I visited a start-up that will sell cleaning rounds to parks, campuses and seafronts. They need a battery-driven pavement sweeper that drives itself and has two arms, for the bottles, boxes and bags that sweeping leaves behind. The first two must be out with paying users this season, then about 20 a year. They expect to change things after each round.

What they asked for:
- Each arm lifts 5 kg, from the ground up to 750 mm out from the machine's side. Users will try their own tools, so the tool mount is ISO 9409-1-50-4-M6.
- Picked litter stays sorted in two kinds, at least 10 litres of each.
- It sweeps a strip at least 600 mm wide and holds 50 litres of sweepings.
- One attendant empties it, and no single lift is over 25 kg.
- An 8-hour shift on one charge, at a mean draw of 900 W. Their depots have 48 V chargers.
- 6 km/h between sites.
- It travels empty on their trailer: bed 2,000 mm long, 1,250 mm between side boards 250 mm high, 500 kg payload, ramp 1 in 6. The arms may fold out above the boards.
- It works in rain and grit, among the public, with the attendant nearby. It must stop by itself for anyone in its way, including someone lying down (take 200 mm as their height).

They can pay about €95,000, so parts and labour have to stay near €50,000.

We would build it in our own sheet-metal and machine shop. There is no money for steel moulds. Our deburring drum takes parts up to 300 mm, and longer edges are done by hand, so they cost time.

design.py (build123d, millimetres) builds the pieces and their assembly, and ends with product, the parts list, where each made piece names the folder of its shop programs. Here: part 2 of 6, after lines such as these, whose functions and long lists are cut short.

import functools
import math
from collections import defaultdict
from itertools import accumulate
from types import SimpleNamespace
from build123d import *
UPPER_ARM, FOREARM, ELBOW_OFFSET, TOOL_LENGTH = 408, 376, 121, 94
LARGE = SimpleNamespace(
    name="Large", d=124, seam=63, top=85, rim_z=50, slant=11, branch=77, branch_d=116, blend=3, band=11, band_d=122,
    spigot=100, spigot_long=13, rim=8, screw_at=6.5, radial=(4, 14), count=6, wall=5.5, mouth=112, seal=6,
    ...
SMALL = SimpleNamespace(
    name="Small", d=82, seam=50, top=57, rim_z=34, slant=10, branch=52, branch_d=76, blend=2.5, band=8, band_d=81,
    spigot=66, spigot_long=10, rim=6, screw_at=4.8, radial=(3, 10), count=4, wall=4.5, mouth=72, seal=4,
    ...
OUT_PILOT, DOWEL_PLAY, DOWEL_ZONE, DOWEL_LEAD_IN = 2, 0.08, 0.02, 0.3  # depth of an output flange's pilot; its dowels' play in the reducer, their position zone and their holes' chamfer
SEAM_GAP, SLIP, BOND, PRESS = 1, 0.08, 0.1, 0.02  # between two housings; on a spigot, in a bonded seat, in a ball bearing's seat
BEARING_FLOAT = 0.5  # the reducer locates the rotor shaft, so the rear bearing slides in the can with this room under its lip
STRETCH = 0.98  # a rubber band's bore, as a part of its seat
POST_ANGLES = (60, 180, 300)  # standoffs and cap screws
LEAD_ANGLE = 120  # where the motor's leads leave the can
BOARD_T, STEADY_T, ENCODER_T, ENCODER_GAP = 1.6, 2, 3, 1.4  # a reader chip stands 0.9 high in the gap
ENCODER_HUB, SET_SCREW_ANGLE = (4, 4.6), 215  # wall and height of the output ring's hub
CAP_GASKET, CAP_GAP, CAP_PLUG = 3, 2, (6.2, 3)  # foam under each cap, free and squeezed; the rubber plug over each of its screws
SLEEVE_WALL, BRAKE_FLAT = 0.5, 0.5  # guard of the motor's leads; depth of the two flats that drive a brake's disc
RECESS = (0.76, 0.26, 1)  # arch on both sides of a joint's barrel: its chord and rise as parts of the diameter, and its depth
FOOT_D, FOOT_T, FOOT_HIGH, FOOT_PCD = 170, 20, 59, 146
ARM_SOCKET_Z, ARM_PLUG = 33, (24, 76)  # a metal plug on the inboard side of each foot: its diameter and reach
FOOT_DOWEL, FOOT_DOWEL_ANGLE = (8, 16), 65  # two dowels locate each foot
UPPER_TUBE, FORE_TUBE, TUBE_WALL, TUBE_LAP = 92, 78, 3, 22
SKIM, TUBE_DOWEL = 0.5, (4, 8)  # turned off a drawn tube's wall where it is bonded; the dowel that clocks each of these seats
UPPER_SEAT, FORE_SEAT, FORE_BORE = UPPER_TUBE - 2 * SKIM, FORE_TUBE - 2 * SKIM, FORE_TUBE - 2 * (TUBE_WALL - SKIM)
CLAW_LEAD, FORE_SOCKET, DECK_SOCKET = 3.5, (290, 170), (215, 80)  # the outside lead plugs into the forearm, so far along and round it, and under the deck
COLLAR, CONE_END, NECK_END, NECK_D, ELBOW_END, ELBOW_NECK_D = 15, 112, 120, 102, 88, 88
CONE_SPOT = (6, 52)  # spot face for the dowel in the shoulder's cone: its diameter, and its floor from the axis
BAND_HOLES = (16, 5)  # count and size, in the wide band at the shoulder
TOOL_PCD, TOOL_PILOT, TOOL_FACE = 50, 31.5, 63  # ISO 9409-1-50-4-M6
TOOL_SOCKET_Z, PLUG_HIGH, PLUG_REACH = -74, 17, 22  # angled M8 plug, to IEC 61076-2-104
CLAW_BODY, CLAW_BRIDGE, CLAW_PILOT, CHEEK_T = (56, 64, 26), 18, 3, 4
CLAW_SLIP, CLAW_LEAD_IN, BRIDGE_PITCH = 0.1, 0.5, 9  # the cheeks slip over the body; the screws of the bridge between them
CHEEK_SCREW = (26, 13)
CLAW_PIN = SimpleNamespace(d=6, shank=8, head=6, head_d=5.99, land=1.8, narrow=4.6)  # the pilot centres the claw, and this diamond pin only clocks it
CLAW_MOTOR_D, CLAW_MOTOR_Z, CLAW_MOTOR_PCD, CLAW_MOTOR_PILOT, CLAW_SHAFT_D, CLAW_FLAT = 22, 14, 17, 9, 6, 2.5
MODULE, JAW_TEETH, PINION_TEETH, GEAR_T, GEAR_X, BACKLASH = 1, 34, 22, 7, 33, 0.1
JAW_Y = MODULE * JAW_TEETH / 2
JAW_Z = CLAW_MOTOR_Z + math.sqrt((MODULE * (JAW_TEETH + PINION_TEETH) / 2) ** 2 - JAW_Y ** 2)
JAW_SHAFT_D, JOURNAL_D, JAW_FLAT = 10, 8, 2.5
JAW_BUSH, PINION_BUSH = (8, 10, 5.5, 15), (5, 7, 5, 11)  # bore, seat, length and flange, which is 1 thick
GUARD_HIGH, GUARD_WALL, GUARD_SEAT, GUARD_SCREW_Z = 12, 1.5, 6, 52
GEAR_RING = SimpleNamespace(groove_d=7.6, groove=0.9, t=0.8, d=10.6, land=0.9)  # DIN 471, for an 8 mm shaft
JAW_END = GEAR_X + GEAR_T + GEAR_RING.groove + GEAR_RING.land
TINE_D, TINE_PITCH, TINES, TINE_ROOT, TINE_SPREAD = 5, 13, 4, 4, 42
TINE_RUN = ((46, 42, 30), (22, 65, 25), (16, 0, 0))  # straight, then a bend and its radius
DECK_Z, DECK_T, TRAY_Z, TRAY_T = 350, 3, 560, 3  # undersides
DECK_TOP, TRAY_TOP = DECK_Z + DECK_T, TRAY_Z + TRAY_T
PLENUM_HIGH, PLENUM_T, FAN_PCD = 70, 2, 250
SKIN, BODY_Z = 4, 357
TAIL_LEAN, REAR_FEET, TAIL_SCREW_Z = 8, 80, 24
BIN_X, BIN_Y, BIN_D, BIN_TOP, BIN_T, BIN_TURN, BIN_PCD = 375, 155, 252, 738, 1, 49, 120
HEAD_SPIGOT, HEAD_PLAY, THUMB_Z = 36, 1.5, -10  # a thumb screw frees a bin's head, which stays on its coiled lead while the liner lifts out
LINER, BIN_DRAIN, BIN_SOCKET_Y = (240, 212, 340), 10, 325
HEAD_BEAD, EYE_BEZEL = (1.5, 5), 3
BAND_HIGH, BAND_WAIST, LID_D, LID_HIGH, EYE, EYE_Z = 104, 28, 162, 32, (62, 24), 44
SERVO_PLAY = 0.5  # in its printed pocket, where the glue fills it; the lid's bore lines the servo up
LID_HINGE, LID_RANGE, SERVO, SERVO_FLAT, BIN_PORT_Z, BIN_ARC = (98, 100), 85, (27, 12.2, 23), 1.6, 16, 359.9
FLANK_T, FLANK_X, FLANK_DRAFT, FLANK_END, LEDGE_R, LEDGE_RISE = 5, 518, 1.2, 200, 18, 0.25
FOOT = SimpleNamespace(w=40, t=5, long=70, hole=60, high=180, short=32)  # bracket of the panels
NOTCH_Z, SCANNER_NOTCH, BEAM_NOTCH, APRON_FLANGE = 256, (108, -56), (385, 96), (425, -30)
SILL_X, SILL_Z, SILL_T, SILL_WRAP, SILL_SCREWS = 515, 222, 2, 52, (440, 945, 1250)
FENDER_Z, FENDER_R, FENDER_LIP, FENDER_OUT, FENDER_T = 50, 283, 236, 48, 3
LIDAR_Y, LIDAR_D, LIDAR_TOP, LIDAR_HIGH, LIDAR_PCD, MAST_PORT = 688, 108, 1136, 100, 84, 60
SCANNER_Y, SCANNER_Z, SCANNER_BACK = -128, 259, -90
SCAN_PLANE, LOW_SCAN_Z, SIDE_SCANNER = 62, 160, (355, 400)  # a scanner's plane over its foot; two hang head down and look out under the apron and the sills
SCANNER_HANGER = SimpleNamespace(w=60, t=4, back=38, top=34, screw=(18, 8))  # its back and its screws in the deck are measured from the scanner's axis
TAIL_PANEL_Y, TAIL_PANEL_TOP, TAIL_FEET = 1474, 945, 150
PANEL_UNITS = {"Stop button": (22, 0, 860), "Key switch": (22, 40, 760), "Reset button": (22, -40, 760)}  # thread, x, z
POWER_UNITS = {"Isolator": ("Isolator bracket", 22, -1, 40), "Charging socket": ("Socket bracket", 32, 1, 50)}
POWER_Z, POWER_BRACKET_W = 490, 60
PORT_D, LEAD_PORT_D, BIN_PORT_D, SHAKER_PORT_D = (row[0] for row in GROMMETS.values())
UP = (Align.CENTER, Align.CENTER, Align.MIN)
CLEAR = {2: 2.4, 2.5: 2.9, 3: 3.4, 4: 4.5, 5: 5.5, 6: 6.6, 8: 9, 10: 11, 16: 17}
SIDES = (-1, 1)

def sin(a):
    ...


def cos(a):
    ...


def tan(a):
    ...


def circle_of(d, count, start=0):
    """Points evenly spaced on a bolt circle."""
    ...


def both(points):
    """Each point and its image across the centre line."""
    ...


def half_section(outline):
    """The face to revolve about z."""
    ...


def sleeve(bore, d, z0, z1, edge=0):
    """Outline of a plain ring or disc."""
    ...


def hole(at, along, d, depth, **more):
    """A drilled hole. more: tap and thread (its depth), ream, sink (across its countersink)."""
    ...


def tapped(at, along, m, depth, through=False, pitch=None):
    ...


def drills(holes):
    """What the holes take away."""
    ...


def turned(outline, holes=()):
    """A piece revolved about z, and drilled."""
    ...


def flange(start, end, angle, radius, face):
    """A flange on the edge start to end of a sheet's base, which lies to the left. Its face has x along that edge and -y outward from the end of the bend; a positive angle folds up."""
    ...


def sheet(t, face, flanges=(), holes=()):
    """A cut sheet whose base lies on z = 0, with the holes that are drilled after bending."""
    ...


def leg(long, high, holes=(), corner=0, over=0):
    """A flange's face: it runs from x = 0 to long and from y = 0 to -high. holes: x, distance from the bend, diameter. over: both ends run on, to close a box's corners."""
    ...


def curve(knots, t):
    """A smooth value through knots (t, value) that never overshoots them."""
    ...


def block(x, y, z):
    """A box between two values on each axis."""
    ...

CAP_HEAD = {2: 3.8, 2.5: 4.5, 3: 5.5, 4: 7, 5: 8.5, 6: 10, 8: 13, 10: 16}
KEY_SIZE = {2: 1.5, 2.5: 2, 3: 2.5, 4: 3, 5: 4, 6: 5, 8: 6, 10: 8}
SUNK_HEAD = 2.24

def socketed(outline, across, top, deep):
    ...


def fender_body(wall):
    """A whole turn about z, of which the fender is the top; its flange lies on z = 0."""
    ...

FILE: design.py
def make_fender():
    with BuildPart() as fender:
        add(fender_body(0))
        add(fender_body(FENDER_T), mode=Mode.SUBTRACT)
        with BuildSketch():
            Circle(FENDER_R + 10)
            Circle(FENDER_LIP, mode=Mode.SUBTRACT)
        extrude(amount=60, mode=Mode.INTERSECT)
        split(bisect_by=Plane.XZ.offset(FENDER_Z - SILL_Z), keep=Keep.BOTTOM)
    return fender.part


def foot_sheet(lean, screw_up=0):
    """Bracket of a panel: the upright's outer face stands on y = 0 and leans over the base. screw_up: the height of a tapped hole in the upright; without one, the base is tapped."""
    t, angle = FOOT.t, 90 + lean
    start = 2 * t * tan(angle / 2)
    with BuildSketch() as base:
        with Locations((0, start)):
            Rectangle(FOOT.w, (FOOT.short if screw_up and not lean else FOOT.long) - start, align=(Align.CENTER, Align.MIN))
        fillet(base.vertices().group_by(Axis.Y)[-1], 3)
    thread = tapped((0, -screw_up * cos(angle), screw_up * sin(angle)), (0, sin(angle), cos(angle)), 5, t + 0.5, True) if screw_up else tapped((0, FOOT.hole, t), (0, 0, -1), 5, t + 0.5, True)
    return sheet(t, base.sketch, [flange((-FOOT.w / 2, start), (FOOT.w / 2, start), angle, t, leg(FOOT.w, (screw_up + 12 if screw_up else FOOT.high) - start, corner=3))], [thread])


def power_bracket_sheet(unit):
    """Stands on the deck like a panel's foot; it carries the isolator or the charging socket, and takes a screw of the tail panel."""
    t, half, up = FOOT.t, POWER_BRACKET_W / 2, POWER_Z - DECK_TOP - 2 * FOOT.t
    with BuildSketch() as base:
        with Locations((0, 2 * t)):
            Rectangle(2 * half, FOOT.short, align=(Align.CENTER, Align.MIN))
        fillet(base.vertices().group_by(Axis.Y)[-1], 3)
    wall = leg(2 * half, up + half, [(half, up, POWER_UNITS[unit][1] + 0.3)], 6)
    return sheet(t, base.sketch, [flange((-half, 2 * t), (half, 2 * t), 90, t, wall)], [tapped((0, 0, TAIL_SCREW_Z), (0, 1, 0), 5, t + 0.5, True)])


def tail_screws():
    return both([(TAIL_FEET, z + TAIL_SCREW_Z) for z in (DECK_TOP, TRAY_TOP)])


def tail_panel_sheet():
    """Service panel between the flanks; y runs up from its lower edge and z outward."""
    half, high, bend = FLANK_END - 3 - 2 * SILL_T, TAIL_PANEL_TOP - BODY_Z, 2 * SILL_T
    with BuildSketch() as face:
        Rectangle(2 * half, high, align=(Align.CENTER, Align.MIN))
        with Locations((0, DECK_TOP + PLENUM_HIGH + 46 - BODY_Z)):
            with GridLocations(90, 16, 2, 10):
                SlotOverall(76, 8, mode=Mode.SUBTRACT)  # the fan blows out here
        for m, x, z in PANEL_UNITS.values():
            with Locations((-x, z - BODY_Z)):
                Circle((m + 0.3) / 2, mode=Mode.SUBTRACT)  # 22.3 to IEC 60947-5-1
        for _, _, side, d in POWER_UNITS.values():
            with Locations((-side * TAIL_FEET, POWER_Z - BODY_Z)):
                Circle(d / 2, mode=Mode.SUBTRACT)
        with Locations(*[(x, z - BODY_Z) for x, z in tail_screws()]):
            Circle(CLEAR[5] / 2, mode=Mode.SUBTRACT)
    ribs = [flange(*[(s * half, 0), (s * half, high - bend)][::s], -90, SILL_T, leg(high - bend, 20, corner=3)) for s in SIDES]
    return sheet(SILL_T, face.sketch, [*ribs, flange((half - bend, high), (bend - half, high), -90, SILL_T, leg(2 * (half - bend), 50, corner=3))])


def tail_foot_places(z):
    return [Pos(s * TAIL_FEET, TAIL_PANEL_Y - SILL_T, z) * Rot(0, 0, 180) for s in SIDES]


def make_panel_unit(shank, head, high, body):
    """Button, key switch, isolator or charging socket; the panel's outer face is z = 0."""
    return turned([(0, -body), (shank / 2 - 1, -body), (shank / 2 - 1, -16), (shank / 2, -16), (shank / 2, 0), (shank / 2 + 4, 0), (shank / 2 + 4, high * 0.3), (head / 2, high * 0.5), (head / 2, high, 4), (0, high)])


def make_panel_nut(shank):
    return turned(sleeve(shank, shank + 8, 0, 5, 0.5))


def make_socket_nut():
    with BuildPart() as nut:
        with BuildSketch():
            RegularPolygon(5.5, 6, major_radius=False)
            Circle(4, mode=Mode.SUBTRACT)
        extrude(amount=3)
    return nut.part


# ================================================================ litter bins: z = 0 at the seam under the head, the eye looks to -y
BIN_HOLES = ((THUMB_Z, CLEAR[4]),)  # on the side of the wall that looks to the tail


def make_bin_wall():
    with BuildPart() as wall:
        with BuildSketch(Plane.XZ):
            with Locations((BIN_D / 2 - BIN_T, 0)):
                Rectangle(BIN_T, BIN_TOP - DECK_TOP, align=(Align.MIN, Align.MAX))
        revolve(axis=Axis.Z, revolution_arc=BIN_ARC)
        add(drills([hole((0, BIN_D / 2, z), (0, -1, 0), d, 3) for z, d in BIN_HOLES]), mode=Mode.SUBTRACT)
    return wall.part


def bin_floor_sheet():
    with BuildSketch() as face:
        Circle(BIN_D / 2 - BIN_T - 0.15)
        Circle(BIN_DRAIN / 2, mode=Mode.SUBTRACT)
        with Locations(*circle_of(BIN_PCD, 2)):
            Circle(CLEAR[5] / 2, mode=Mode.SUBTRACT)
    return sheet(2, face.sketch)


def make_liner():
    """Holds the bag; it stands on a ring, clear of the floor's screws, and has two hand holes."""
    (top, foot, high), t = LINER, 2
    with BuildPart() as liner:
        revolve(half_section([(0, 5), (foot / 2 - t, 5), (foot / 2 - t, 0), (foot / 2, 0), (top / 2 - 4, high - 4), (top / 2, high - 4), (top / 2, high), (top / 2 - 4 - t, high), (foot / 2 - t, 5 + t), (0, 5 + t)]), Axis.Z)
        with BuildSketch(Plane.XZ):
            with Locations((0, high - 32)):
                SlotOverall(80, 24)
        extrude(amount=top, both=True, mode=Mode.SUBTRACT)
    return liner.part


def bin_port_place():
    """Inner mouth of the hole under the hinge that the head's lead leaves by."""
    return frame((0, BIN_D / 2 - 4.1, BIN_PORT_Z), (0, 1, 0))


def servo_place():
    """The servo's output face; z runs along the hinge toward the lid."""
    return Pos(12, *LID_HINGE) * Rot(0, -90, 0)


def insert_place(turn=0):
    """Mouth of the thumb screw's insert; a head has a seat for the left bin and one for the right."""
    return Rot(0, 0, turn) * Pos(0, BIN_D / 2 - BIN_T - 0.4, THUMB_Z) * Rot(-90, 0, 0)


def make_bin_head():
    r, mouth, spigot = BIN_D / 2 + 1, LID_D / 2, BIN_D / 2 - BIN_T - HEAD_PLAY
    with BuildPart() as head:
        with BuildSketch(Plane.XZ):
            with BuildLine():
                Polyline((r - 5, BAND_WAIST), (r - 5, 4), (spigot - 3, 0), (spigot - 3, -HEAD_SPIGOT), (spigot - 1.5, -HEAD_SPIGOT), (spigot, 4 - HEAD_SPIGOT), (spigot, 0), (r, 0))
                ThreePointArc((r, 0), (r + HEAD_BEAD[0], HEAD_BEAD[1] / 2), (r, HEAD_BEAD[1]))
                Line((r, HEAD_BEAD[1]), (r, BAND_WAIST))
                TangentArc((r, BAND_WAIST), (mouth + 2, BAND_HIGH), tangent=(0, 1))
                Polyline((mouth + 2, BAND_HIGH), (mouth - 4, BAND_HIGH), (mouth - 4, BAND_HIGH - 2))
                TangentArc((r - 5, BAND_WAIST), (mouth - 4, BAND_HIGH - 2), tangent=(0, 1))
            make_face()
        revolve(axis=Axis.Z)
        with Locations(*[insert_place(s * BIN_TURN) for s in SIDES]):
            Cylinder(6, 11, align=(Align.CENTER, Align.CENTER, Align.MAX))
            Hole(2.5, 9.5)
        with BuildSketch(Plane.XY.offset(76)):  # hump of the hinge
            with Locations((0, LID_HINGE[0])):
                RectangleRounded(80, 20, 4)
        extrude(amount=33)
        with Locations((0, LID_HINGE[0], 92)):
            Box(20.6, 21, 20, align=UP, mode=Mode.SUBTRACT)
        with Locations(servo_place() * Pos(-5.5, 0, 0)):
            Box(SERVO[2] + SERVO_PLAY, SERVO[1] + SERVO_PLAY, 60, align=(Align.CENTER, Align.CENTER, Align.MAX), mode=Mode.SUBTRACT)
        add(drills([hole((13, *LID_HINGE), (-1, 0, 0), 6, 4), hole((-40, *LID_HINGE), (1, 0, 0), 4.1, 30), hole((26, LID_HINGE[0], 94), (0, 0, -1), 8, 22),
                    hole((0, r, BIN_PORT_Z), (0, -1, 0), BIN_PORT_D, 7)]), mode=Mode.SUBTRACT)
        with BuildSketch(Plane.XZ.offset(r - 8)):  # bezel
            with Locations((0, EYE_Z)):
                Ellipse(EYE[0] / 2 + EYE_BEZEL, EYE[1] / 2 + EYE_BEZEL)
        extrude(amount=10)
        with BuildSketch(Plane.XZ.offset(100)):
            with Locations((0, EYE_Z)):
                Ellipse(EYE[0] / 2 + 0.1, EYE[1] / 2 + 0.1)
        extrude(amount=40, mode=Mode.SUBTRACT)
    return head.part


def make_bin_lid():
    y, z = LID_HINGE
    with BuildPart() as lid:
        with BuildSketch(Plane.XZ):
            with BuildLine():
                for wall in (0, 2.5):
                    TangentArc((0, BAND_HIGH + LID_HIGH - wall), (LID_D / 2 - 1.5 * wall, BAND_HIGH + 1.5), tangent=(1, 0))
                Polyline((LID_D / 2, BAND_HIGH + 1.5), (LID_D / 2, BAND_HIGH + 0.3), (LID_D / 2 - 3.75, BAND_HIGH + 0.3), (LID_D / 2 - 3.75, BAND_HIGH + 1.5))
                Line((0, BAND_HIGH + LID_HIGH), (0, BAND_HIGH + LID_HIGH - 2.5))
            make_face()
        revolve(axis=Axis.Z)
        with BuildSketch(Plane.YZ):  # tongue
            Polygon((76, z + 4.6), (y - 3, z + 4.6), (y - 3, z), (y + 5.5, z), (y + 2, z + 9), (70, z + 13), align=None)
            with Locations((y, z)):
                Circle(6)
        extrude(amount=10, both=True)
        extrude(servo_place() * flat_bore(5, SERVO_FLAT + 0.05), amount=7, dir=(-1, 0, 0), mode=Mode.SUBTRACT)
        add(drills([hole((-10, y, z), (1, 0, 0), 4.3, 11)]), mode=Mode.SUBTRACT)
    return lid.part


def make_servo_case():
    with BuildPart() as case:
        with Locations((-5.5, 0, 0)):
            Box(SERVO[2], SERVO[1], SERVO[0], align=(Align.CENTER, Align.CENTER, Align.MAX))
        Hole(2.45, 5)
    return case.part


def make_servo_shaft():
    with BuildPart() as shaft:
        revolve(half_section(sleeve(0, 4.8, -4.9, 6.5)), Axis.Z)
        add(block((SERVO_FLAT, 3), (-3, 3), (2, 7)), mode=Mode.SUBTRACT)
    return shaft.part


def make_eye():
    with BuildPart() as eye:
        with BuildSketch():
            Ellipse(EYE[0] / 2, EYE[1] / 2)
        extrude(amount=-16)
        with BuildSketch():
            SlotOverall(38, 13)
        extrude(amount=-1.5, mode=Mode.SUBTRACT)
        with Locations((-11, 0, -1.5), (11, 0, -1.5)):
            Hole(4.5, 2)
    return eye.part


# ================================================================ sensors
def lidar_holes():
    return [tapped((x, y, 0), (0, 0, 1), 4, 8) for x, y in circle_of(LIDAR_PCD, 3, 90)]


def make_lidar():
    r = LIDAR_D / 2
    return turned([(0, 0), (r, 0), (r, 34), (r - 1.5, 34), (r - 1.5, 84), (r, 84), (r, LIDAR_HIGH, 3), (0, LIDAR_HIGH)], lidar_holes())


def lidar_plate_sheet():
    with BuildSketch() as face:
        Circle(LIDAR_D / 2 - 4)
        Circle(12, mode=Mode.SUBTRACT)
        with Locations(*circle_of(LIDAR_PCD, 3, 90)):
            Circle(CLEAR[4] / 2, mode=Mode.SUBTRACT)
    return sheet(5, face.sketch)


def scanner_holes():
    return [tapped((s * 22, 0, 0), (0, 0, 1), 4, 8) for s in SIDES]


def make_scanner():
    with BuildPart() as scanner:
        with BuildSketch():
            RectangleRounded(60, 60, 6)
        extrude(amount=46)
        revolve(half_section([(0, 46), (28, 46), (24, 78), (26, 78), (26, 85, 1), (0, 85)]), Axis.Z)
        add(drills(scanner_holes()), mode=Mode.SUBTRACT)
    return scanner.part


def scanner_bracket_sheet():
    """Shelf with two cheeks and a back that hangs from the deck; the origin is under the scanner."""
    half, back, high = SCANNER_NOTCH[0] / 2 - 8, SCANNER_BACK - SCANNER_Y - 4, DECK_Z - SCANNER_Z
    with BuildSketch() as base:
        with Locations((0, back)):
            Rectangle(2 * half, back + 40, align=(Align.CENTER, Align.MAX))
        with Locations((-22, 0), (22, 0)):
            Circle(CLEAR[4] / 2, mode=Mode.SUBTRACT)
    wall = flange((half - 4, back), (4 - half, back), 90, 2, leg(2 * half - 8, high - 8, [(half - 4, 20, 14)]))
    wall.flanges = [flange((0, 8 - high), (2 * half - 8, 8 - high), -90, 2, leg(2 * half - 8, 24, [(half - 4 + s * 25, 14, CLEAR[5]) for s in SIDES], 3))]
    cheeks = [flange(*[(s * half, -40), (s * half, back - 4)][::s], 90, 2, leg(back + 36, 34, corner=4)) for s in SIDES]
    return sheet(2, base.sketch, [wall, *cheeks])


def scanner_hanger_sheet():
    """A channel that hangs from the deck, with a side scanner under its origin."""
    h = SCANNER_HANGER
    half, bend, high = h.w / 2, 2 * h.t, DECK_Z - LOW_SCAN_Z - SCAN_PLANE
    with BuildSketch() as base:
        with Locations((0, h.back - bend)):
            Rectangle(h.w, h.w, align=(Align.CENTER, Align.MAX))
        fillet(base.vertices().group_by(Axis.Y)[0], 6)
        with Locations(*[thread["at"] for thread in scanner_holes()]):
            Circle(CLEAR[4] / 2, mode=Mode.SUBTRACT)
    web = flange((half, h.back - bend), (-half, h.back - bend), 90, h.t, leg(h.w, high - 2 * bend))
    web.flanges = [flange((0, 2 * bend - high), (h.w, 2 * bend - high), 90, h.t, leg(h.w, h.top, corner=4))]
    return sheet(h.t, base.sketch, [web], [tapped((x, y, high), (0, 0, -1), 5, h.t + 0.5, True) for x, y in both([h.screw])])


def side_scanner_screws():
    return [(x + dx, y + dy) for x, y in both([SIDE_SCANNER]) for dx, dy in both([SCANNER_HANGER.screw])]


# ================================================================ arm joints, in a joint's coordinates
ALONG_X = Rot(0, 90, 0)


def mouth_z(j):
    return SEAM_GAP - j.seam


def ring_z(j):
    """The face of the housing that carries can and reducer."""
    return j.seat_z + j.can_flange


def post_points(j):
    return [(j.post_r * cos(a), j.post_r * sin(a)) for a in POST_ANGLES]


def board_z(j):
    return j.can_top + j.brake[2] + j.posts[0]


def steady_z(j):
    return board_z(j) + BOARD_T + j.posts[1]


def rim_plane(j, lift=0):
    """The slanted face under the cap."""
    return Plane((0, 0, j.rim_z + lift), x_dir=(cos(j.slant), 0, sin(j.slant)), z_dir=(-sin(j.slant), 0, cos(j.slant)))


def radial_places(j, seam):
    """Heads of the screws round a socket whose mouth is seam; z of seam points out of the socket."""
    return [seam * Rot(0, 0, (k + 0.5) * 360 / j.count) * Pos(j.branch_d / 2 - 0.4, 0, -j.screw_at) * ALONG_X for k in range(j.count)]

def socket_holes(j, seam):
    m = j.radial[0]
    return [hole((p * Pos(0, 0, 0.6)).position, -Plane(p).z_dir, CLEAR[m], (j.branch_d - j.spigot) / 2 + 2, sink=SUNK_HEAD * m + 1.2) for p in radial_places(j, seam)]


def spigot_holes(j, seam):
    inset = (j.branch_d - j.spigot) / 2 - 0.4
    return [tapped((p * Pos(0, 0, -inset)).position, -Plane(p).z_dir, j.radial[0], j.rim + 2, True) for p in radial_places(j, seam)]


def branch_seam(j):
    return Pos(j.branch, 0, 0) * ALONG_X


def output_seam(j):
    return Pos(0, 0, -j.seam)


def housing_recesses(j):
    """The two arches that rise from the output's mouth; their rims have draft."""
    half, rise, deep = RECESS[0] * j.d / 2, RECESS[1] * j.d, RECESS[2]
    r = (half ** 2 + rise ** 2) / (2 * rise)
    with BuildPart() as arches:
        with Locations(*[Location(Plane((0, s * j.d / 8, mouth_z(j) + rise - r), z_dir=(0, s, 0))) for s in SIDES]):
            Cone(r - 2, r + 1, j.d / 2, align=UP)
        Cylinder(j.d / 2 - deep, 4 * j.d, rotation=(0, 0, 180), mode=Mode.SUBTRACT)
        Cylinder(j.d / 2 + 1, 4 * j.d, rotation=(0, 0, 180), mode=Mode.INTERSECT)
    return arches.part


def housing_body(j, neck=False):
    """The tee as cast, with all three ends long. neck: the elbow's housing, whose branch tapers to the tube."""
    r = j.branch_d / 2
    branch = [(0, 0), (r, 0), (r, j.branch - 8), (NECK_D / 2, NECK_END), (NECK_D / 2, NECK_END + 20), (0, NECK_END + 20)] if neck else sleeve(0, 2 * r, 0, j.branch + 20)
    with BuildPart() as tee:
        Cylinder(j.d / 2, 2 * j.top + 20, rotation=(0, 0, 180))
        add(ALONG_X * Rot(0, 0, 90) * turned(branch))
        fillet([e for e in tee.edges() if e.geom_type not in (GeomType.CIRCLE, GeomType.LINE)], j.blend)
        add(housing_recesses(j), mode=Mode.SUBTRACT)
    return tee.part


def housing_room(j, neck=False):
    """What the sand core leaves hollow, and its three prints; the seats keep 2 to 3 mm of stock."""
    r, low, inner = j.d / 2 - j.wall, ring_z(j), j.branch_d / 2 - j.wall - 0.5
    barrel = [(0, -j.top - 30), (j.mouth / 2 - 2, -j.top - 30), (j.mouth / 2 - 2, low - 2, 2), (j.can_d / 2 - 2, low - 2), (j.can_d / 2 - 2, low + j.ring), (r, low + j.ring, 2), (r, j.top + 10), (0, j.top + 10)]
    floor, throat = (NECK_END - TUBE_LAP, UPPER_TUBE / 2 - 3) if neck else (j.branch - j.spigot_long, j.spigot / 2 - 3)
    end = (NECK_END if neck else j.branch) + 40
    branch = [(0, 0), (inner, 0), (inner, j.branch - 10 if neck else floor - 8), (throat, floor - 2), (throat, end), (0, end)]
    with BuildPart() as room:
        add(ALONG_X * Rot(0, 0, 90) * turned(branch))
        revolve(half_section(sleeve(0, j.d - 4, low - 2, low + j.ring)), Axis.Z, mode=Mode.SUBTRACT)
        add(Rot(0, 0, 180) * turned(barrel))
    return room.part


def housing_holes(j):
    return [tapped((x, y, ring_z(j)), (0, 0, 1), j.screw[0], j.ring + 0.5, True) for x, y in circle_of(j.pcd, j.bolts, 180 / j.bolts)]


def branch_bore(j, neck):
    """Diameter, depth and mouth of the branch's socket."""
    return (UPPER_SEAT + BOND, TUBE_LAP, NECK_END) if neck else (j.spigot, j.spigot_long, j.branch)


def bore(d, mouth, floor, lead_in=0.5):
    """Outline of a bored seat with a lead-in at its mouth."""
    way = math.copysign(1, floor - mouth)
    return [(0, mouth - way), (d / 2 + lead_in + 1, mouth - way), (d / 2, mouth + way * lead_in), (d / 2, floor), (0, floor)]


def dowel_hole(at, along, depth, tight):
    """Across a bonded seat; the dowel is tight in the outer piece."""
    return hole(at, along, TUBE_DOWEL[0] - 0.2, depth, ream=TUBE_DOWEL[0] - 0.03 * tight)


def branch_holes(j, neck):
    return [dowel_hole((NECK_END - TUBE_LAP / 2, 0, -NECK_D / 2 - 2), (0, 0, 1), 11, True)] if neck else socket_holes(j, branch_seam(j))


def make_housing(j, neck=False):
    d, deep, end = branch_bore(j, neck)
    with BuildPart() as housing:
        add(housing_body(j, neck))
        split(bisect_by=Plane.XY.offset(mouth_z(j)))
        split(bisect_by=rim_plane(j), keep=Keep.BOTTOM)
        split(bisect_by=Plane.YZ.offset(end), keep=Keep.BOTTOM)
        add(housing_room(j, neck), mode=Mode.SUBTRACT)
        revolve(half_section(bore(j.mouth, mouth_z(j), ring_z(j))), Axis.Z, mode=Mode.SUBTRACT)
        revolve(half_section(bore(j.can_d, ring_z(j), ring_z(j) + j.ring + 0.5)), Axis.Z, mode=Mode.SUBTRACT)
        add(ALONG_X * turned(bore(d, end, end - deep)), mode=Mode.SUBTRACT)
        add(drills(housing_holes(j) + branch_holes(j, neck)), mode=Mode.SUBTRACT)
    return housing.part


def cap_screw_z(j):
    return steady_z(j) + j.cap_screw - 6


def cap_lip(j):
    return j.d / 2 - j.wall - 0.6


def cap_gasket_sheet(j):
    with BuildSketch() as face:
        for r, mode in ((j.d / 2 - 0.4, Mode.ADD), (cap_lip(j) + 0.8, Mode.SUBTRACT)):
            SlotOverall(2 * r / cos(j.slant), 2 * r, mode=mode)
    return sheet(CAP_GASKET, face.sketch)


def make_cap(j):
    r, w, plate = j.d / 2, j.cap_wall, steady_z(j) + STEADY_T
    lip = cap_lip(j)
    with BuildPart() as cap:
        with BuildSketch(Plane.XZ) as profile:
            Polygon((0, 0), (r, 0), (r, j.rim_z), (r - 1.5, j.top), (0, j.top), align=None)
            fillet(profile.vertices().group_by(Axis.Y)[-1].sort_by(Axis.X)[-1], r / 12)
        revolve(axis=Axis.Z)
        split(bisect_by=rim_plane(j, CAP_GAP))
        Cylinder(lip, j.top - 8, align=UP)
        split(bisect_by=rim_plane(j, -3))
        revolve(half_section([(0, 0), (lip - 1.5, 0), (lip - 1.5, j.top - w, 2), (0, j.top - w)]), Axis.Z, mode=Mode.SUBTRACT)
        with Locations(*[(j.post_r * cos(a), j.post_r * sin(a), plate) for a in POST_ANGLES]):
            Cylinder(4.5, j.top - 1 - plate, align=UP)
            Cylinder(CLEAR[3] / 2, j.top, align=UP, mode=Mode.SUBTRACT)
            with Locations((0, 0, cap_screw_z(j) - plate)):
                Cylinder(CAP_PLUG[0] / 2, j.top, align=UP, mode=Mode.SUBTRACT)
    return cap.part


def make_cap_plug():
    """Its top is z = 0."""
    r, long = CAP_PLUG[0] / 2 + 0.1, CAP_PLUG[1]
    return turned([(0, -long), (r, -long, 0.5), (r, 0), (0, 0)])


def reducer_holes(j):
    return [hole((x, y, j.seat_z - j.flange), (0, 0, 1), CLEAR[j.screw[0]], j.flange + 1) for x, y in circle_of(j.pcd, j.bolts, 180 / j.bolts)]


def output_dowels(j):
    """Opposite each other on the output's screw circle, each midway between two screws."""
    return circle_of(j.out_pcd, 2, 180 / j.bolts)


def output_holes(j):
    """The reducer's maker bores the two blind dowel holes before the unit is built up."""
    d, long = j.out_dowel
    dowels = [hole((x, y, j.out_z), (0, 0, 1), d + DOWEL_PLAY, long - j.plate + 1, sink=d + 2 * DOWEL_LEAD_IN) for x, y in output_dowels(j)]
    return dowels + [tapped((x, y, j.out_z), (0, 0, 1), j.out_screw[0], 8, True) for x, y in circle_of(j.out_pcd, j.bolts)]


def input_holes(j):
    return [tapped((x, y, j.in_z), (0, 0, -1), j.in_screw[0], 7, True) for x, y in circle_of(j.in_pcd, 3)]


def make_reducer_ring(j):
    """Circular spline with the outer ring of the crossed roller bearing."""
    r, front, seat = j.body_d / 2 - 0.02, j.seat_z - j.flange, j.seat_z
    return turned([(j.out_d / 2 + 0.05, j.out_z + 3), (r, j.out_z + 3, 0.5), (r, front), (j.flange_d / 2, front), (j.flange_d / 2, seat), (r, seat), (r, j.body_z, 0.5),
                   (j.in_d / 2 + 0.05, j.body_z), (j.in_d / 2 + 0.05, j.body_z - 3), (j.out_d / 2 - 4, j.body_z - 3), (j.out_d / 2 - 4, seat), (j.out_d / 2 + 0.05, seat)], reducer_holes(j))


def make_reducer_output(j):
    """Flexspline on the bearing's inner ring."""
    r, bore_r = j.out_d / 2, j.out_bore / 2
    return turned([(bore_r, j.out_z), (r, j.out_z, 0.5), (r, j.seat_z - 0.05), (r - 4.2, j.seat_z - 0.05), (r - 4.2, j.body_z - 3.3), (r - 4.9, j.body_z - 3.3), (r - 4.9, j.out_z + 10), (bore_r, j.out_z + 10)], output_holes(j))


def make_reducer_input(j):
    """Wave generator on its hollow shaft."""
    r, bore_r, low = j.out_d / 2 - 5, j.hollow / 2, j.body_z - 10
    return turned([(bore_r, low), (r, low), (r, j.body_z - 3.3), (j.in_d / 2, j.body_z - 3.3), (j.in_d / 2, j.in_z, 0.5), (bore_r, j.in_z)], input_holes(j))


def can_outline(j):
    r, top, seat = j.can_d / 2 - SLIP / 2, j.stack_z + j.stack, j.bearing_z + j.bearing[2] + BEARING_FLOAT
    rim = j.mouth / 2 - 0.5
    return [(j.body_d / 2, j.seat_z, 0.5), (rim, j.seat_z, 0.5), (rim, ring_z(j), 0.5), (r, ring_z(j)), (r, j.can_top, 0.8), (j.bearing[1] / 2 - 1.5, j.can_top, 0.3), (j.bearing[1] / 2 - 1.5, seat),
            (j.bearing[1] / 2, seat), (j.bearing[1] / 2, j.bearing_z, 0.5), (j.stator_d / 2 - j.ledge, j.bearing_z), (j.stator_d / 2 - j.ledge, top), (j.stator_d / 2 + 0.025, top),
            (j.stator_d / 2 + 0.025, j.body_z + 1), (j.body_d / 2, j.body_z + 0.5)]


def lead_way(j):
    """Where the motor's leads pass can, brake and board."""
    return (j.post_r - 3) * cos(LEAD_ANGLE), (j.post_r - 3) * sin(LEAD_ANGLE)


def lead_notch(j):
    """Open to the rim, so that brake and board come off past the plugged leads."""
    with BuildSketch() as notch:
        with Locations(Pos(*lead_way(j)) * Rot(0, 0, LEAD_ANGLE) * Pos(10, 0)):
            SlotCenterToCenter(20, j.sleeve[1])
    return notch.sketch


def make_lead_sleeve(j):
    return make_tube(j.sleeve[1], SLEEVE_WALL, j.sleeve[2])


def can_holes(j):
    deep = j.can_top - j.bearing_z + 0.5
    posts = [tapped((j.post_r * cos(a), j.post_r * sin(a), j.can_top), (0, 0, -1), 3, deep + 1, True) for a in POST_ANGLES]
    leads = hole((*lead_way(j), j.can_top), (0, 0, -1), j.sleeve[1], deep)
    return posts + [leads] + [hole((x, y, j.seat_z), (0, 0, 1), CLEAR[j.screw[0]], j.can_flange + 0.5) for x, y in circle_of(j.pcd, j.bolts, 180 / j.bolts)]


def stator_slots(j):
    with BuildSketch(Plane.XY.offset(j.stack_z)) as slots:
        with PolarLocations((j.gap_d + j.stator_d) / 4 - 1, 12):
            Rectangle(j.coil - 1, j.coil + 1)
    return slots.sketch


def make_stator(j):
    with BuildPart() as stator:
        revolve(half_section(sleeve(j.gap_d, j.stator_d, j.stack_z, j.stack_z + j.stack)), Axis.Z)
        extrude(stator_slots(j), amount=j.stack, mode=Mode.SUBTRACT)
    return stator.part


def make_windings(j):
    with BuildPart() as coils:
        for z in (j.stack_z - j.coil, j.stack_z + j.stack):
            revolve(half_section(sleeve(j.gap_d + 2.6, j.stator_d - 2 * j.ledge - 2, z, z + j.coil, 1)), Axis.Z)
        extrude(stator_slots(j), amount=j.stack)
    return coils.part


def rotor_span(j):
    return j.stack_z - 2, j.stack_z + j.stack + 2


def make_rotor(j):
    low, high = rotor_span(j)
    with BuildPart() as rotor:
        revolve(half_section(sleeve(j.rotor_bore, j.gap_d - 1.2, low, high)), Axis.Z)
        with Locations((0, 0, low)):
            with PolarLocations(j.gap_d / 2 - 0.6, 10):
                Box(4, 0.5, high - low, align=UP, mode=Mode.SUBTRACT)
    return rotor.part


def rotor_head_z(j):
    """The face that the rotor shaft's screws bear on."""
    return j.in_z + j.in_screw[1] - 2 * j.in_screw[0]


def motor_ring_z(j):
    return board_z(j) - ENCODER_GAP - ENCODER_T


def rotor_shaft_outline(j):
    low, bore_r, r = rotor_span(j)[0], j.shaft_bore / 2, j.bearing[0] / 2
    skirt, seat = j.rotor_bore / 2 + 2.5, j.rotor_bore / 2 - 0.015
    shoulder = min(r + 1.5, (j.in_pcd - CAP_HEAD[j.in_screw[0]]) / 2 - 0.1)
    return [(j.in_d / 2 + 0.015, j.in_z - 2, 0.3), (skirt, j.in_z - 2, 0.3), (skirt, low), (seat, low), (seat, rotor_head_z(j), 0.5), (shoulder, rotor_head_z(j)), (shoulder, j.bearing_z), (r + 0.005, j.bearing_z),
            (r + 0.005, motor_ring_z(j)), (r - 0.52, motor_ring_z(j)), (r - 0.52, motor_ring_z(j) + ENCODER_T, 0.3), (bore_r, motor_ring_z(j) + ENCODER_T), (bore_r, j.in_z), (j.in_d / 2 + 0.015, j.in_z)]


def rotor_shaft_holes(j):
    return [hole((x, y, rotor_head_z(j)), (0, 0, -1), CLEAR[j.in_screw[0]], rotor_head_z(j) - j.in_z + 0.5) for x, y in circle_of(j.in_pcd, 3)]


def make_brake_body(j):
    d, wide, t, high = j.brake
    z, inner = j.can_top, j.bearing[0] / 2 + 2.5
    body = [(d / 2 - 3, z), (wide / 2, z), (wide / 2, z + t), (d / 2, z + t), (d / 2, z + high, 0.5), (inner, z + high), (inner, z + 3.2), (d / 2 - 3, z + 3.2)]
    holes = [hole((j.post_r * cos(a), j.post_r * sin(a), z + t), (0, 0, -1), CLEAR[3], t + 1) for a in POST_ANGLES]
    with BuildPart() as brake:
        add(turned(body, holes))
        extrude(Pos(0, 0, z) * lead_notch(j), amount=high, dir=(0, 0, 1), mode=Mode.SUBTRACT)
    return brake.part


def brake_seat(j):
    """Height of the shoulder that the brake's disc stops on, and half the width across the flats above it."""
    return j.can_top + 1, j.bearing[0] / 2 - BRAKE_FLAT


def make_brake_disc(j):
    """Its hub is shut in between the shaft's shoulder and the encoder ring."""
    (z, flat), r = brake_seat(j), j.bearing[0] / 2
    with BuildPart() as disc:
        revolve(half_section([(0, z), (j.brake[0] / 2 - 3.5, z), (j.brake[0] / 2 - 3.5, z + 2), (r + 2.2, z + 2), (r + 2.2, motor_ring_z(j)), (0, motor_ring_z(j))]), Axis.Z)
        with BuildSketch(Plane.XY.offset(z)):
            Circle(r + 0.025)
            Rectangle(2 * flat + 0.04, 3 * r, mode=Mode.INTERSECT)
        extrude(amount=j.posts[0] + 3, mode=Mode.SUBTRACT)
    return disc.part


def make_motor_ring(j):
    return turned(sleeve(j.bearing[0] - 1, j.encoder_d, motor_ring_z(j), motor_ring_z(j) + ENCODER_T))


def output_ring_z(j):
    return board_z(j) + BOARD_T + ENCODER_GAP


def set_screw_place(j):
    """Top of the set screw in the output ring's hub; its tip bears on the cable tube."""
    return Rot(0, 0, SET_SCREW_ANGLE) * Pos(j.tube[0] / 2 - 0.28 + ENCODER_HUB[0], 0, output_ring_z(j) + ENCODER_T + ENCODER_HUB[1] / 2) * ALONG_X


def output_ring_holes(j):
    return [tapped(set_screw_place(j).position, -Plane(set_screw_place(j)).z_dir, 3, ENCODER_HUB[0] + 0.3, True)]


def make_output_ring(j):
    r, low, top = j.tube[0] / 2 - 0.25, output_ring_z(j), output_ring_z(j) + ENCODER_T
    hub = r + ENCODER_HUB[0]
    return turned([(r, low), (j.encoder_d / 2, low), (j.encoder_d / 2, top), (hub, top), (hub, top + ENCODER_HUB[1]), (r, top + ENCODER_HUB[1])], output_ring_holes(j))


def cable_tube_outline(j):
    r, bore_r, low, top = j.tube[0] / 2, j.tube[1] / 2, j.out_z - j.plate, steady_z(j) + STEADY_T
    return [(bore_r, low - 1.5), (r + 0.8, low - 1.5, 0.2), (r + 0.8, low), (r - BOND / 2, low), (r - BOND / 2, output_ring_z(j)), (r - 0.28, output_ring_z(j)), (r - 0.28, top, 0.2), (bore_r, top)]


def board_outline(j):
    with BuildSketch() as face:
        Circle(j.board_d / 2)
        with Locations((j.board_flat, 0)):
            Rectangle(20, j.board_d, align=(Align.MIN, Align.CENTER), mode=Mode.SUBTRACT)  # the leads pass here
        Circle(j.tube[0] / 2 + 1, mode=Mode.SUBTRACT)
        with Locations(*post_points(j)):
            Circle(1.6, mode=Mode.SUBTRACT)
        add(lead_notch(j), mode=Mode.SUBTRACT)
    return face.sketch


def make_board(j):
    with BuildPart() as board:
        extrude(board_outline(j), amount=BOARD_T)
    return board.part


def steady_sheet(j):
    """Three-legged plate that steadies the cable tube's end."""
    with BuildSketch() as face:
        Circle(j.tube[0] / 2 + 4)
        with Locations(*[Rot(0, 0, a) * Pos(j.post_r / 2, 0) for a in POST_ANGLES]):
            SlotCenterToCenter(j.post_r, 8)
        Circle(j.tube[0] / 2 - 0.1, mode=Mode.SUBTRACT)
        with Locations(*post_points(j)):
            Circle(CLEAR[3] / 2, mode=Mode.SUBTRACT)
    return sheet(STEADY_T, face.sketch)


def output_flange_outline(j):
    r, end, face = (j.spigot - SLIP) / 2, -j.seam - j.spigot_long, j.out_z - j.plate
    return [(r - j.rim, end, 0.5), (r, end, 0.8), (r, j.out_z + OUT_PILOT, 0.5), (j.out_d / 2 + 0.015, j.out_z + OUT_PILOT, 0.3), (j.out_d / 2 + 0.015, j.out_z), (j.tube[0] / 2, j.out_z, 0.3), (j.tube[0] / 2, face, 0.3), (r - j.rim, face)]


def output_flange_holes(j):
    return [hole((x, y, j.out_z), (0, 0, -1), CLEAR[j.out_screw[0]], j.plate + 0.5) for x, y in circle_of(j.out_pcd, j.bolts)] + spigot_holes(j, output_seam(j))


def output_dowel_seats(j):
    d = j.out_dowel[0]
    return [hole((x, y, j.out_z), (0, 0, -1), d - 0.2, j.plate + 2, ream=d - PRESS, sink=d + 2 * DOWEL_LEAD_IN) for x, y in output_dowels(j)]


def output_flange_tolerances(j):
    """The dowels' seats are placed from the face that bears on the reducer, and from the pilot."""
    return {"general": "ISO 2768-mK", "datums": [(j.out_bore / 2 + 1, 0, j.out_z), (j.out_d / 2, 0, j.out_z + OUT_PILOT / 2)],
            "features": [{"at": (x, y, j.out_z - j.plate / 2), "size": "H7", "position": DOWEL_ZONE} for x, y in output_dowels(j)]}


def make_output_screw(j):
    """ISO 4762 with a captive washer, which spreads the preload on the aluminium; the washer seats on z = 0."""
    (m, long), (d, t) = j.out_screw, j.out_washer
    head = CAP_HEAD[m] / 2
    return socketed([(0, t - long), (m / 2, t - long), (m / 2, 0), (d / 2, 0), (d / 2, t), (head, t), (head, t + m), (0, t + m)], KEY_SIZE[m], t + m, 0.55 * m)


def make_seal(j):
    z, r, lip = mouth_z(j) + 0.6, j.mouth / 2, (j.spigot - SLIP) / 2
    return turned([(lip + 0.8, z), (r, z), (r, z + j.seal), (r - 1, z + j.seal), (r - 1, z + 1), (lip + 1.2, z + 1), (lip + 1, z + j.seal - 1), (lip, z + j.seal - 1), (lip, z + j.seal - 2)])


def make_band(d, bore_d, wide):
    """A ring cut from rubber tube; its bore is under size, so that it grips."""
    return turned(sleeve(bore_d * STRETCH, d, 0, wide))


def shoulder_band_holes():
    """A ring of them, over the collar of the upper arm's end."""
    count, d = BAND_HOLES
    return [hole((x, y, LARGE.band + COLLAR / 2), (-x, -y, 0), d, 7) for x, y in circle_of(LARGE.band_d, count)]


def make_shoulder_band():
    return turned(sleeve(LARGE.branch_d * STRETCH, LARGE.band_d, 0, LARGE.band + COLLAR), shoulder_band_holes())


# ================================================================ arm links
def foot_seam():
    return Pos(0, 0, FOOT_HIGH)


def foot_outline():
    j, floor = LARGE, FOOT_HIGH - LARGE.spigot_long
    return [(j.spigot / 2 - 4, 0, 0.5), (FOOT_D / 2, 0, 0.5), (FOOT_D / 2, FOOT_T, 3), (j.branch_d / 2, FOOT_T, 1.5), (j.branch_d / 2, FOOT_HIGH, 0.3), (j.spigot / 2, FOOT_HIGH, 0.5), (j.spigot / 2, floor), (j.spigot / 2 - 4, floor)]


def arm_socket_place():
    return Rot(0, 0, 180) * Pos(LARGE.branch_d / 2, 0, ARM_SOCKET_Z) * ALONG_X


def make_arm_socket():
    return turned([(4, -8), (8, -8), (8, 0), (11, 0), (11, 4, 0.5), (9, 4), (9, 26), (10, 26), (10, 36, 0.8), (7, 36), (7, 28), (4, 28)])


def make_arm_plug():
    """In its socket's coordinates: a fluted coupling nut, the shell, and the lead's gland."""
    r, end, bore_r = ARM_PLUG[0] / 2, ARM_PLUG[1], LARGE.lead / 2
    with BuildPart() as plug:
        revolve(half_section([(10, 28), (r, 28, 0.5), (r, 46, 1), (r - 2, 46), (r - 2, 62), (r - 1, 62), (r - 1, 70), (6, end), (bore_r, end), (bore_r, 36), (10, 36)]), Axis.Z)
        with Locations((0, 0, 28)):
            with PolarLocations(r + 0.8, 12):
                Cylinder(1.5, 18, align=UP, mode=Mode.SUBTRACT)
    return plug.part


def foot_dowels():
    return circle_of(FOOT_PCD, 2, FOOT_DOWEL_ANGLE)


def foot_holes():
    socket = tapped(arm_socket_place().position, -Plane(arm_socket_place()).z_dir, 16, 15, True, 1.5)
    dowels = [hole((x, y, 0), (0, 0, 1), FOOT_DOWEL[0] - 0.2, 11, ream=FOOT_DOWEL[0] - 0.03) for x, y in foot_dowels()]
    return socket_holes(LARGE, foot_seam()) + [socket] + dowels + [tapped((x, y, 0), (0, 0, 1), 8, 13) for x, y in circle_of(FOOT_PCD, 4, 45)]


def shoulder_end_outline():
    """End of the upper arm's tube, in the shoulder's branch; z = 0 at the seam."""
    j, end = LARGE, CONE_END - LARGE.branch
    r = (j.spigot - SLIP) / 2
    return [(r - j.rim, -j.spigot_long + 0.3, 0.5), (r, -j.spigot_long + 0.3, 0.8), (r, 0), (j.branch_d / 2, 0, 0.5), (j.branch_d / 2, COLLAR), (UPPER_TUBE / 2 + 3, end), ((UPPER_SEAT + BOND) / 2, end, 0.5),
            ((UPPER_SEAT + BOND) / 2, end - TUBE_LAP), (r - j.rim, end - TUBE_LAP)]


def cone_spot_place():
    """Floor of the spot face, where the drill starts square; z points outward."""
    return Pos(CONE_SPOT[1], 0, CONE_END - LARGE.branch - TUBE_LAP / 2) * ALONG_X


def shoulder_end_holes():
    return spigot_holes(LARGE, Location()) + [dowel_hole(cone_spot_place().position, (-1, 0, 0), 10, True)]


def wrist_end_outline():
    """End of the forearm's tube, in the first wrist's branch; z = 0 at the seam."""
    j, inner = SMALL, (FORE_BORE - BOND) / 2
    r = (j.spigot - SLIP) / 2
    return [(r - j.rim, -j.spigot_long + 0.3, 0.5), (r, -j.spigot_long + 0.3, 0.8), (r, 0), (FORE_TUBE / 2, 0, 0.5), (FORE_TUBE / 2, 3), (inner, 3), (inner, 3 + TUBE_LAP, 0.8), (inner - 3, 3 + TUBE_LAP, 0.3), (inner - 3, 6), (r - j.rim, 3)]


def wrist_end_holes():
    return spigot_holes(SMALL, Location()) + [dowel_hole((FORE_BORE / 2, 0, 3 + TUBE_LAP / 2), (-1, 0, 0), 7, False)]


FLIP = Rot(0, 180, 0)
UPPER_TUBE_LONG = UPPER_ARM - NECK_END - CONE_END + 2 * TUBE_LAP
FORE_TUBE_LONG = FOREARM - SMALL.branch - 3 - ELBOW_END + TUBE_LAP
FORE_TUBE_AT = Pos(ELBOW_END - TUBE_LAP, 0, -ELBOW_OFFSET) * ALONG_X


def make_tube(d, wall, long):
    return turned(sleeve(d - 2 * wall, d, 0, long))


def upper_tube_outline():
    r, seat, lap, long = UPPER_TUBE / 2, UPPER_SEAT / 2, TUBE_LAP + 0.5, UPPER_TUBE_LONG
    return [(r - TUBE_WALL, 0), (seat, 0, 0.8), (seat, lap), (r, lap), (r, long - lap), (seat, long - lap), (seat, long, 0.8), (r - TUBE_WALL, long)]


def upper_tube_holes():
    return [dowel_hole((UPPER_SEAT / 2, 0, z), (-1, 0, 0), 6, False) for z in (TUBE_LAP / 2, UPPER_TUBE_LONG - TUBE_LAP / 2)]


def fore_tube_outline():
    r, lap, long = FORE_TUBE / 2, TUBE_LAP + 0.5, FORE_TUBE_LONG
    return [(r - TUBE_WALL, 0), (FORE_SEAT / 2, 0, 0.8), (FORE_SEAT / 2, lap), (r, lap), (r, long), (FORE_BORE / 2, long, 0.5), (FORE_BORE / 2, long - lap), (r - TUBE_WALL, long - lap)]


def fore_socket_place():
    """In the tube's coordinates. The lead lies along -y and wraps round to it, over the side that faces the upper arm."""
    return Rot(0, 0, -90 - FORE_SOCKET[1]) * Pos(FORE_TUBE / 2, 0, FORE_SOCKET[0] - ELBOW_END + TUBE_LAP) * ALONG_X


def fore_tube_holes():
    dowels = [dowel_hole((-FORE_TUBE / 2, 0, z), (1, 0, 0), 6, tight) for z, tight in ((TUBE_LAP / 2, False), (FORE_TUBE_LONG - TUBE_LAP / 2, True))]
    return dowels + [tapped(fore_socket_place().position, -Plane(fore_socket_place()).z_dir, 8, TUBE_WALL + 1, True, 1)]


def elbow_holes():
    return socket_holes(LARGE, output_seam(LARGE)) + [dowel_hole((ELBOW_END - TUBE_LAP / 2, 0, ELBOW_NECK_D / 2 - ELBOW_OFFSET), (0, 0, -1), 9, True)]


def elbow_body(inside=False):
    """The forearm's elbow as cast, or its core; both ends run long. The elbow's axis is z and the forearm runs along x."""
    j, start, pivot_x = LARGE, -LARGE.seam - LARGE.band - 1, ELBOW_END - TUBE_LAP - 2
    sections = []
    for a in range(0, 91, 15):
        s = a / 90
        reach = pivot_x + (ELBOW_OFFSET + start - pivot_x) * s * s
        r = j.branch_d / 2 + (ELBOW_NECK_D - j.branch_d) / 2 * s * s
        r -= curve(((0, j.branch_d / 2 - j.spigot / 2 + 3), (30, 6), (60, 6), (90, (ELBOW_NECK_D - FORE_TUBE) / 2 + 3)), a) * inside
        sections.append((Plane((pivot_x - reach * cos(a), 0, start - reach * sin(a)), x_dir=(cos(a), 0, sin(a)), z_dir=(sin(a), 0, -cos(a))), r))
    with BuildPart() as elbow:
        add(Solid.make_loft([Wire.make_circle(r, plane) for plane, r in sections]))
        add(Solid.extrude(Face(Wire.make_circle(*sections[0][::-1])), (0, 0, 50)))
        add(Solid.extrude(Face(Wire.make_circle(*sections[-1][::-1])), (60, 0, 0)))
    return elbow.part


def make_elbow():
    j = LARGE
    with BuildPart() as elbow:
        add(elbow_body())
        add(block((-100, ELBOW_END), (-100, 100), (-200, -j.seam)), mode=Mode.INTERSECT)
        add(elbow_body(True), mode=Mode.SUBTRACT)
        revolve(half_section(bore(j.spigot, -j.seam, -j.seam - j.spigot_long)), Axis.Z, mode=Mode.SUBTRACT)
        add(Pos(0, 0, -ELBOW_OFFSET) * ALONG_X * turned(bore(FORE_SEAT + BOND, ELBOW_END, ELBOW_END - TUBE_LAP)), mode=Mode.SUBTRACT)
        add(drills(elbow_holes()), mode=Mode.SUBTRACT)
    return elbow.part


def tool_flange_outline():
    j, r, floor = SMALL, SMALL.branch_d / 2, -SMALL.seam - SMALL.spigot_long
    return [(TOOL_PILOT / 2, -TOOL_LENGTH, 0.5), (TOOL_FACE / 2, -TOOL_LENGTH, 0.5), (TOOL_FACE / 2, 2 - TOOL_LENGTH), (r, 3 - TOOL_LENGTH, 1), (r, -j.seam, 0.3), (j.spigot / 2, -j.seam, 0.5), (j.spigot / 2, floor),
            (j.spigot / 2 - 3, floor), (j.spigot / 2 - 3, 14 - TOOL_LENGTH), (0, 14 - TOOL_LENGTH), (0, 6 - TOOL_LENGTH), (TOOL_PILOT / 2, 6 - TOOL_LENGTH)]


def tool_socket_place():
    return Rot(0, 0, 90) * Pos(SMALL.branch_d / 2, 0, TOOL_SOCKET_Z) * ALONG_X


def tool_flange_holes():
    screws = [tapped((x, y, -TOOL_LENGTH), (0, 0, 1), 6, 14.5, True) for x, y in circle_of(TOOL_PCD, 4, 45)]
    dowel = hole((0, TOOL_PCD / 2, -TOOL_LENGTH), (0, 0, 1), 5.8, 9, ream=6)
    socket = tapped(tool_socket_place().position, -Plane(tool_socket_place()).z_dir, 8, 9.5, True, 1)
    return screws + [dowel, socket] + socket_holes(SMALL, output_seam(SMALL))


def make_tool_socket():
    return turned([(0, -8), (4, -8), (4, 0), (5.5, 0), (5.5, 3), (4, 3), (4, 9, 0.5), (2.5, 9), (2.5, 4), (0, 4)])


def make_plug():
    """In its socket's coordinates; the lead leaves toward y."""
    with BuildPart() as plug:
        revolve(half_section([(4, 3.5), (5, 3.5), (5, PLUG_HIGH + 4.5, 1), (0, PLUG_HIGH + 4.5), (0, 9), (4, 9)]), Axis.Z)
        with Locations((0, 0, PLUG_HIGH)):
            Cone(4, 3, PLUG_REACH, rotation=(-90, 0, 0), align=UP)
    return plug.part


# ================================================================ claws
def cheek_screws():
    return [(s * CHEEK_SCREW[0], CHEEK_SCREW[1]) for s in SIDES]


def claw_body_holes():
    mounts = [hole((x, y, 0), (0, 0, 1), CLEAR[6], 10) for x, y in circle_of(TOOL_PCD, 4, 45)]
    cheeks = [tapped((s * (CLAW_BODY[0] - CLAW_SLIP) / 2, y, z), (-s, 0, 0), 3, 7) for s in SIDES for y, z in cheek_screws()]
    return mounts + cheeks + [hole((0, -TOOL_PCD / 2, 0), (0, 0, 1), 5.8, 9, ream=5.97), hole((CLAW_BODY[0] / 2, 0, CLAW_MOTOR_Z), (-1, 0, 0), CLAW_CRADLE, CLAW_BODY[0] + 1)]


CLAW_HEAD_Z, CLAW_CRADLE = 9, CLAW_MOTOR_D + 0.5  # floor of the counterbores; the slot that takes the motor


def make_claw_body():
    """Bolted to the tool flange by itself. The finished claw slips over it, with its motor in the cradle, and four screws hold it from the sides."""
    with BuildPart() as body:
        with BuildSketch():
            RectangleRounded(CLAW_BODY[0] - CLAW_SLIP, CLAW_BODY[1], 3)
        extrude(amount=CLAW_BODY[2])
        chamfer(body.edges().group_by(Axis.Z)[-1], CLAW_LEAD_IN)
        revolve(half_section([(0, -CLAW_PILOT), (TOOL_PILOT / 2 - 0.02, -CLAW_PILOT, 0.5), (TOOL_PILOT / 2 - 0.02, 0), (0, 0)]), Axis.Z)
        with Locations(*[(x, y, CLAW_HEAD_Z) for x, y in circle_of(TOOL_PCD, 4, 45)]):
            Cylinder(5.5, CLAW_BODY[2], align=UP, mode=Mode.SUBTRACT)
        add(drills(claw_body_holes()), mode=Mode.SUBTRACT)
        with Locations((0, 0, CLAW_MOTOR_Z)):
            Box(CLAW_BODY[0], CLAW_CRADLE, CLAW_BODY[2], align=UP, mode=Mode.SUBTRACT)
    return body.part


def make_diamond_pin():
    """Its head hangs under z = 0 and bears on two lands that look along x, so it is free toward the pilot."""
    p, r = CLAW_PIN, CLAW_PIN.head_d / 2
    land = math.sqrt(r ** 2 - (p.land / 2) ** 2)
    with BuildPart() as pin:
        revolve(half_section([(0, -p.head), (r, -p.head, 0.8), (r, 0), (p.d / 2, 0), (p.d / 2, p.shank, 0.6), (0, p.shank)]), Axis.Z)
        with BuildSketch():
            for s in SIDES:
                Polygon(*[(x, s * y) for x, y in ((-land, p.land / 2), (0, p.narrow / 2), (land, p.land / 2), (land, p.d), (-land, p.d))][::s], align=None)
        extrude(amount=-p.head, mode=Mode.SUBTRACT)
    return pin.part


BRIDGE_Z = CLAW_BODY[2] + CLAW_BRIDGE / 2


def bridge_screws(z=BRIDGE_Z):
    return [(0, z + s * BRIDGE_PITCH / 2) for s in SIDES]


def bridge_holes():
    return [tapped((s * CLAW_BODY[0] / 2, y, z), (-s, 0, 0), 3, 8) for s in SIDES for y, z in bridge_screws(0)]


def make_claw_bridge():
    """Keeps cheeks, jaws and motor together as one unit."""
    with BuildPart() as bridge:
        Box(CLAW_BODY[0], CLAW_BRIDGE, CLAW_BRIDGE)
        add(drills(bridge_holes()), mode=Mode.SUBTRACT)
    return bridge.part


def gear_case_outline(wall=0):
    """Shared by guard and cheek, which shut the gears in all round; x is the claw's y, and y its z."""
    reach = MODULE * (JAW_TEETH + 2) / 2 + 1 + GUARD_WALL - wall
    with BuildSketch() as outline:
        with Locations((0, wall - 0.5)):
            Rectangle(2 * (JAW_Y + reach), JAW_Z + reach + 0.5 - wall, align=(Align.CENTER, Align.MIN))
        fillet(outline.vertices(), reach - 1)
    return outline.sketch

def cheek_sheet():
    with BuildSketch() as face:
        add(gear_case_outline())
        split(bisect_by=Plane.XZ, keep=Keep.BOTTOM)
        with Locations(*cheek_screws()):
            Circle(CLEAR[3] / 2, mode=Mode.SUBTRACT)
    seats = [(s * JAW_Y, JAW_Z, JAW_BUSH[1]) for s in SIDES] + [(0, CLAW_MOTOR_Z, CLAW_MOTOR_PILOT)]
    holes = [hole((x, y, CHEEK_T), (0, 0, -1), d - 0.2, CHEEK_T + 1, ream=d) for x, y, d in seats]
    holes += [hole((x, y, CHEEK_T), (0, 0, -1), CLEAR[3], CHEEK_T + 1, sink=SUNK_HEAD * 3) for x, y in both([(CLAW_MOTOR_PCD / 2, CLAW_MOTOR_Z)]) + bridge_screws()]
    return sheet(CHEEK_T, face.sketch, holes=holes + [tapped((0, GUARD_SCREW_Z, CHEEK_T), (0, 0, -1), 3, CHEEK_T + 0.5, True)])


def make_gear_guard():
    """Keeps grit out of the teeth and grease in; in the cheek's coordinates."""
    top, screws = CHEEK_T + GUARD_HIGH, [*cheek_screws(), (0, GUARD_SCREW_Z)]
    with BuildPart() as guard:
        extrude(Pos(0, 0, CHEEK_T) * gear_case_outline(), amount=GUARD_HIGH, dir=(0, 0, 1))
        extrude(Pos(0, 0, CHEEK_T) * gear_case_outline(GUARD_WALL), amount=GUARD_HIGH - GUARD_WALL, dir=(0, 0, 1), mode=Mode.SUBTRACT)
        with Locations(*[(x, y, CHEEK_T) for x, y in screws]):
            Cylinder(4.3, GUARD_HIGH, align=UP)
        with Locations(*[(x, y, top) for x, y in screws]):
            CounterBoreHole(CLEAR[3] / 2, 3.1, GUARD_HIGH - GUARD_SEAT)
        with Locations((0, CLAW_MOTOR_Z, top - GUARD_WALL)):
            Cylinder(PINION_BUSH[1], PINION_BUSH[2] - 1, align=UP)
            Hole(PINION_BUSH[1] / 2)  # takes the pinion's outer bush on one side, and the seal of the motor's lead on the other
    return guard.part


def claw_motor_holes():
    return [tapped((s * CLAW_MOTOR_PCD / 2, 0, 0), (0, 0, -1), 3, 5, True) for s in SIDES]


def make_claw_motor():
    pilot, bore_r = CLAW_MOTOR_PILOT / 2 - 0.02, CLAW_SHAFT_D / 2 + 0.03
    return turned([(0, 1 - CLAW_BODY[0]), (CLAW_MOTOR_D / 2, 1 - CLAW_BODY[0], 0.5), (CLAW_MOTOR_D / 2, 0), (pilot, 0), (pilot, 2, 0.3), (bore_r, 2), (bore_r, -8), (0, -8)], claw_motor_holes())


PINION_BUSH_Z = CHEEK_T + GUARD_HIGH - GUARD_WALL


def make_claw_motor_shaft():
    r, seat, journal = CLAW_SHAFT_D / 2 - 0.01, GEAR_X - CLAW_BODY[0] / 2, PINION_BUSH[0] / 2 - 0.04
    end = PINION_BUSH_Z + PINION_BUSH[2] - 1
    with BuildPart() as shaft:
        revolve(half_section([(0, -7.95), (r, -7.95), (r, seat + GEAR_T), (journal, seat + GEAR_T), (journal, end, 0.3), (0, end)]), Axis.Z)
        add(block((CLAW_FLAT, 4), (-4, 4), (seat, end)), mode=Mode.SUBTRACT)
    return shaft.part


def tine_xs():
    """A quarter pitch off the middle, so that the jaw which is turned over has its tines in the gaps."""
    return [(k - (TINES - 1) / 2 + 1 / 4) * TINE_PITCH for k in range(TINES)]


def jaw_shaft_outline():
    half, end, r = CLAW_BODY[0] / 2 - 1.2, JAW_END, (JOURNAL_D - BOND) / 2
    return [(0, -end), (r, -end, 0.4), (r, -half), (JAW_SHAFT_D / 2, -half, 0.3), (JAW_SHAFT_D / 2, half, 0.3), (r, half), (r, end, 0.4), (0, end)]


def jaw_shaft_holes():
    return [hole((JAW_SHAFT_D / 2, 0, z), (-1, 0, 0), TINE_D + 0.1, JAW_SHAFT_D + 1) for z in tine_xs()]


def make_jaw_shaft():
    with BuildPart() as shaft:
        add(turned(jaw_shaft_outline(), jaw_shaft_holes()))
        for s in SIDES:
            revolve(half_section(sleeve(GEAR_RING.groove_d, JAW_SHAFT_D, s * (GEAR_X + GEAR_T), s * (JAW_END - GEAR_RING.land))), Axis.Z, mode=Mode.SUBTRACT)
        with Locations(*[(JAW_FLAT, 0, s * JAW_END) for s in SIDES]):
            Box(JOURNAL_D, JOURNAL_D, 2 * (JAW_END - GEAR_X), align=(Align.MIN, Align.CENTER, Align.CENTER), mode=Mode.SUBTRACT)  # flats for the gears
    return shaft.part


def make_gear_ring():
    with BuildPart() as ring:
        revolve(half_section(sleeve(GEAR_RING.groove_d, GEAR_RING.d, 0, GEAR_RING.t)), Axis.Z)
        Box(GEAR_RING.d, 1, 2, align=(Align.MIN, Align.CENTER, Align.CENTER), mode=Mode.SUBTRACT)
    return ring.part


def tine_path():
    """Centre line of a tine: it leaves the shaft along x and curls toward y."""
    at, heading, edges = Vector(-TINE_ROOT, 0), 0, []
    for run, bend, radius in TINE_RUN:
        way = Vector(cos(heading), sin(heading))
        edges.append(Edge.make_line(at, at + way * run))
        at += way * run
        if bend:
            end = at + Vector(sin(heading + bend) - sin(heading), cos(heading) - cos(heading + bend)) * radius
            edges.append(Edge.make_tangent_arc(at, way, end))
            at, heading = end, heading + bend
    return edges


def make_tine():
    with BuildPart() as tine:
        with BuildSketch(Plane.YZ.offset(-TINE_ROOT)):
            Circle(TINE_D / 2)
        sweep(path=Wire(tine_path()))
    return tine.part
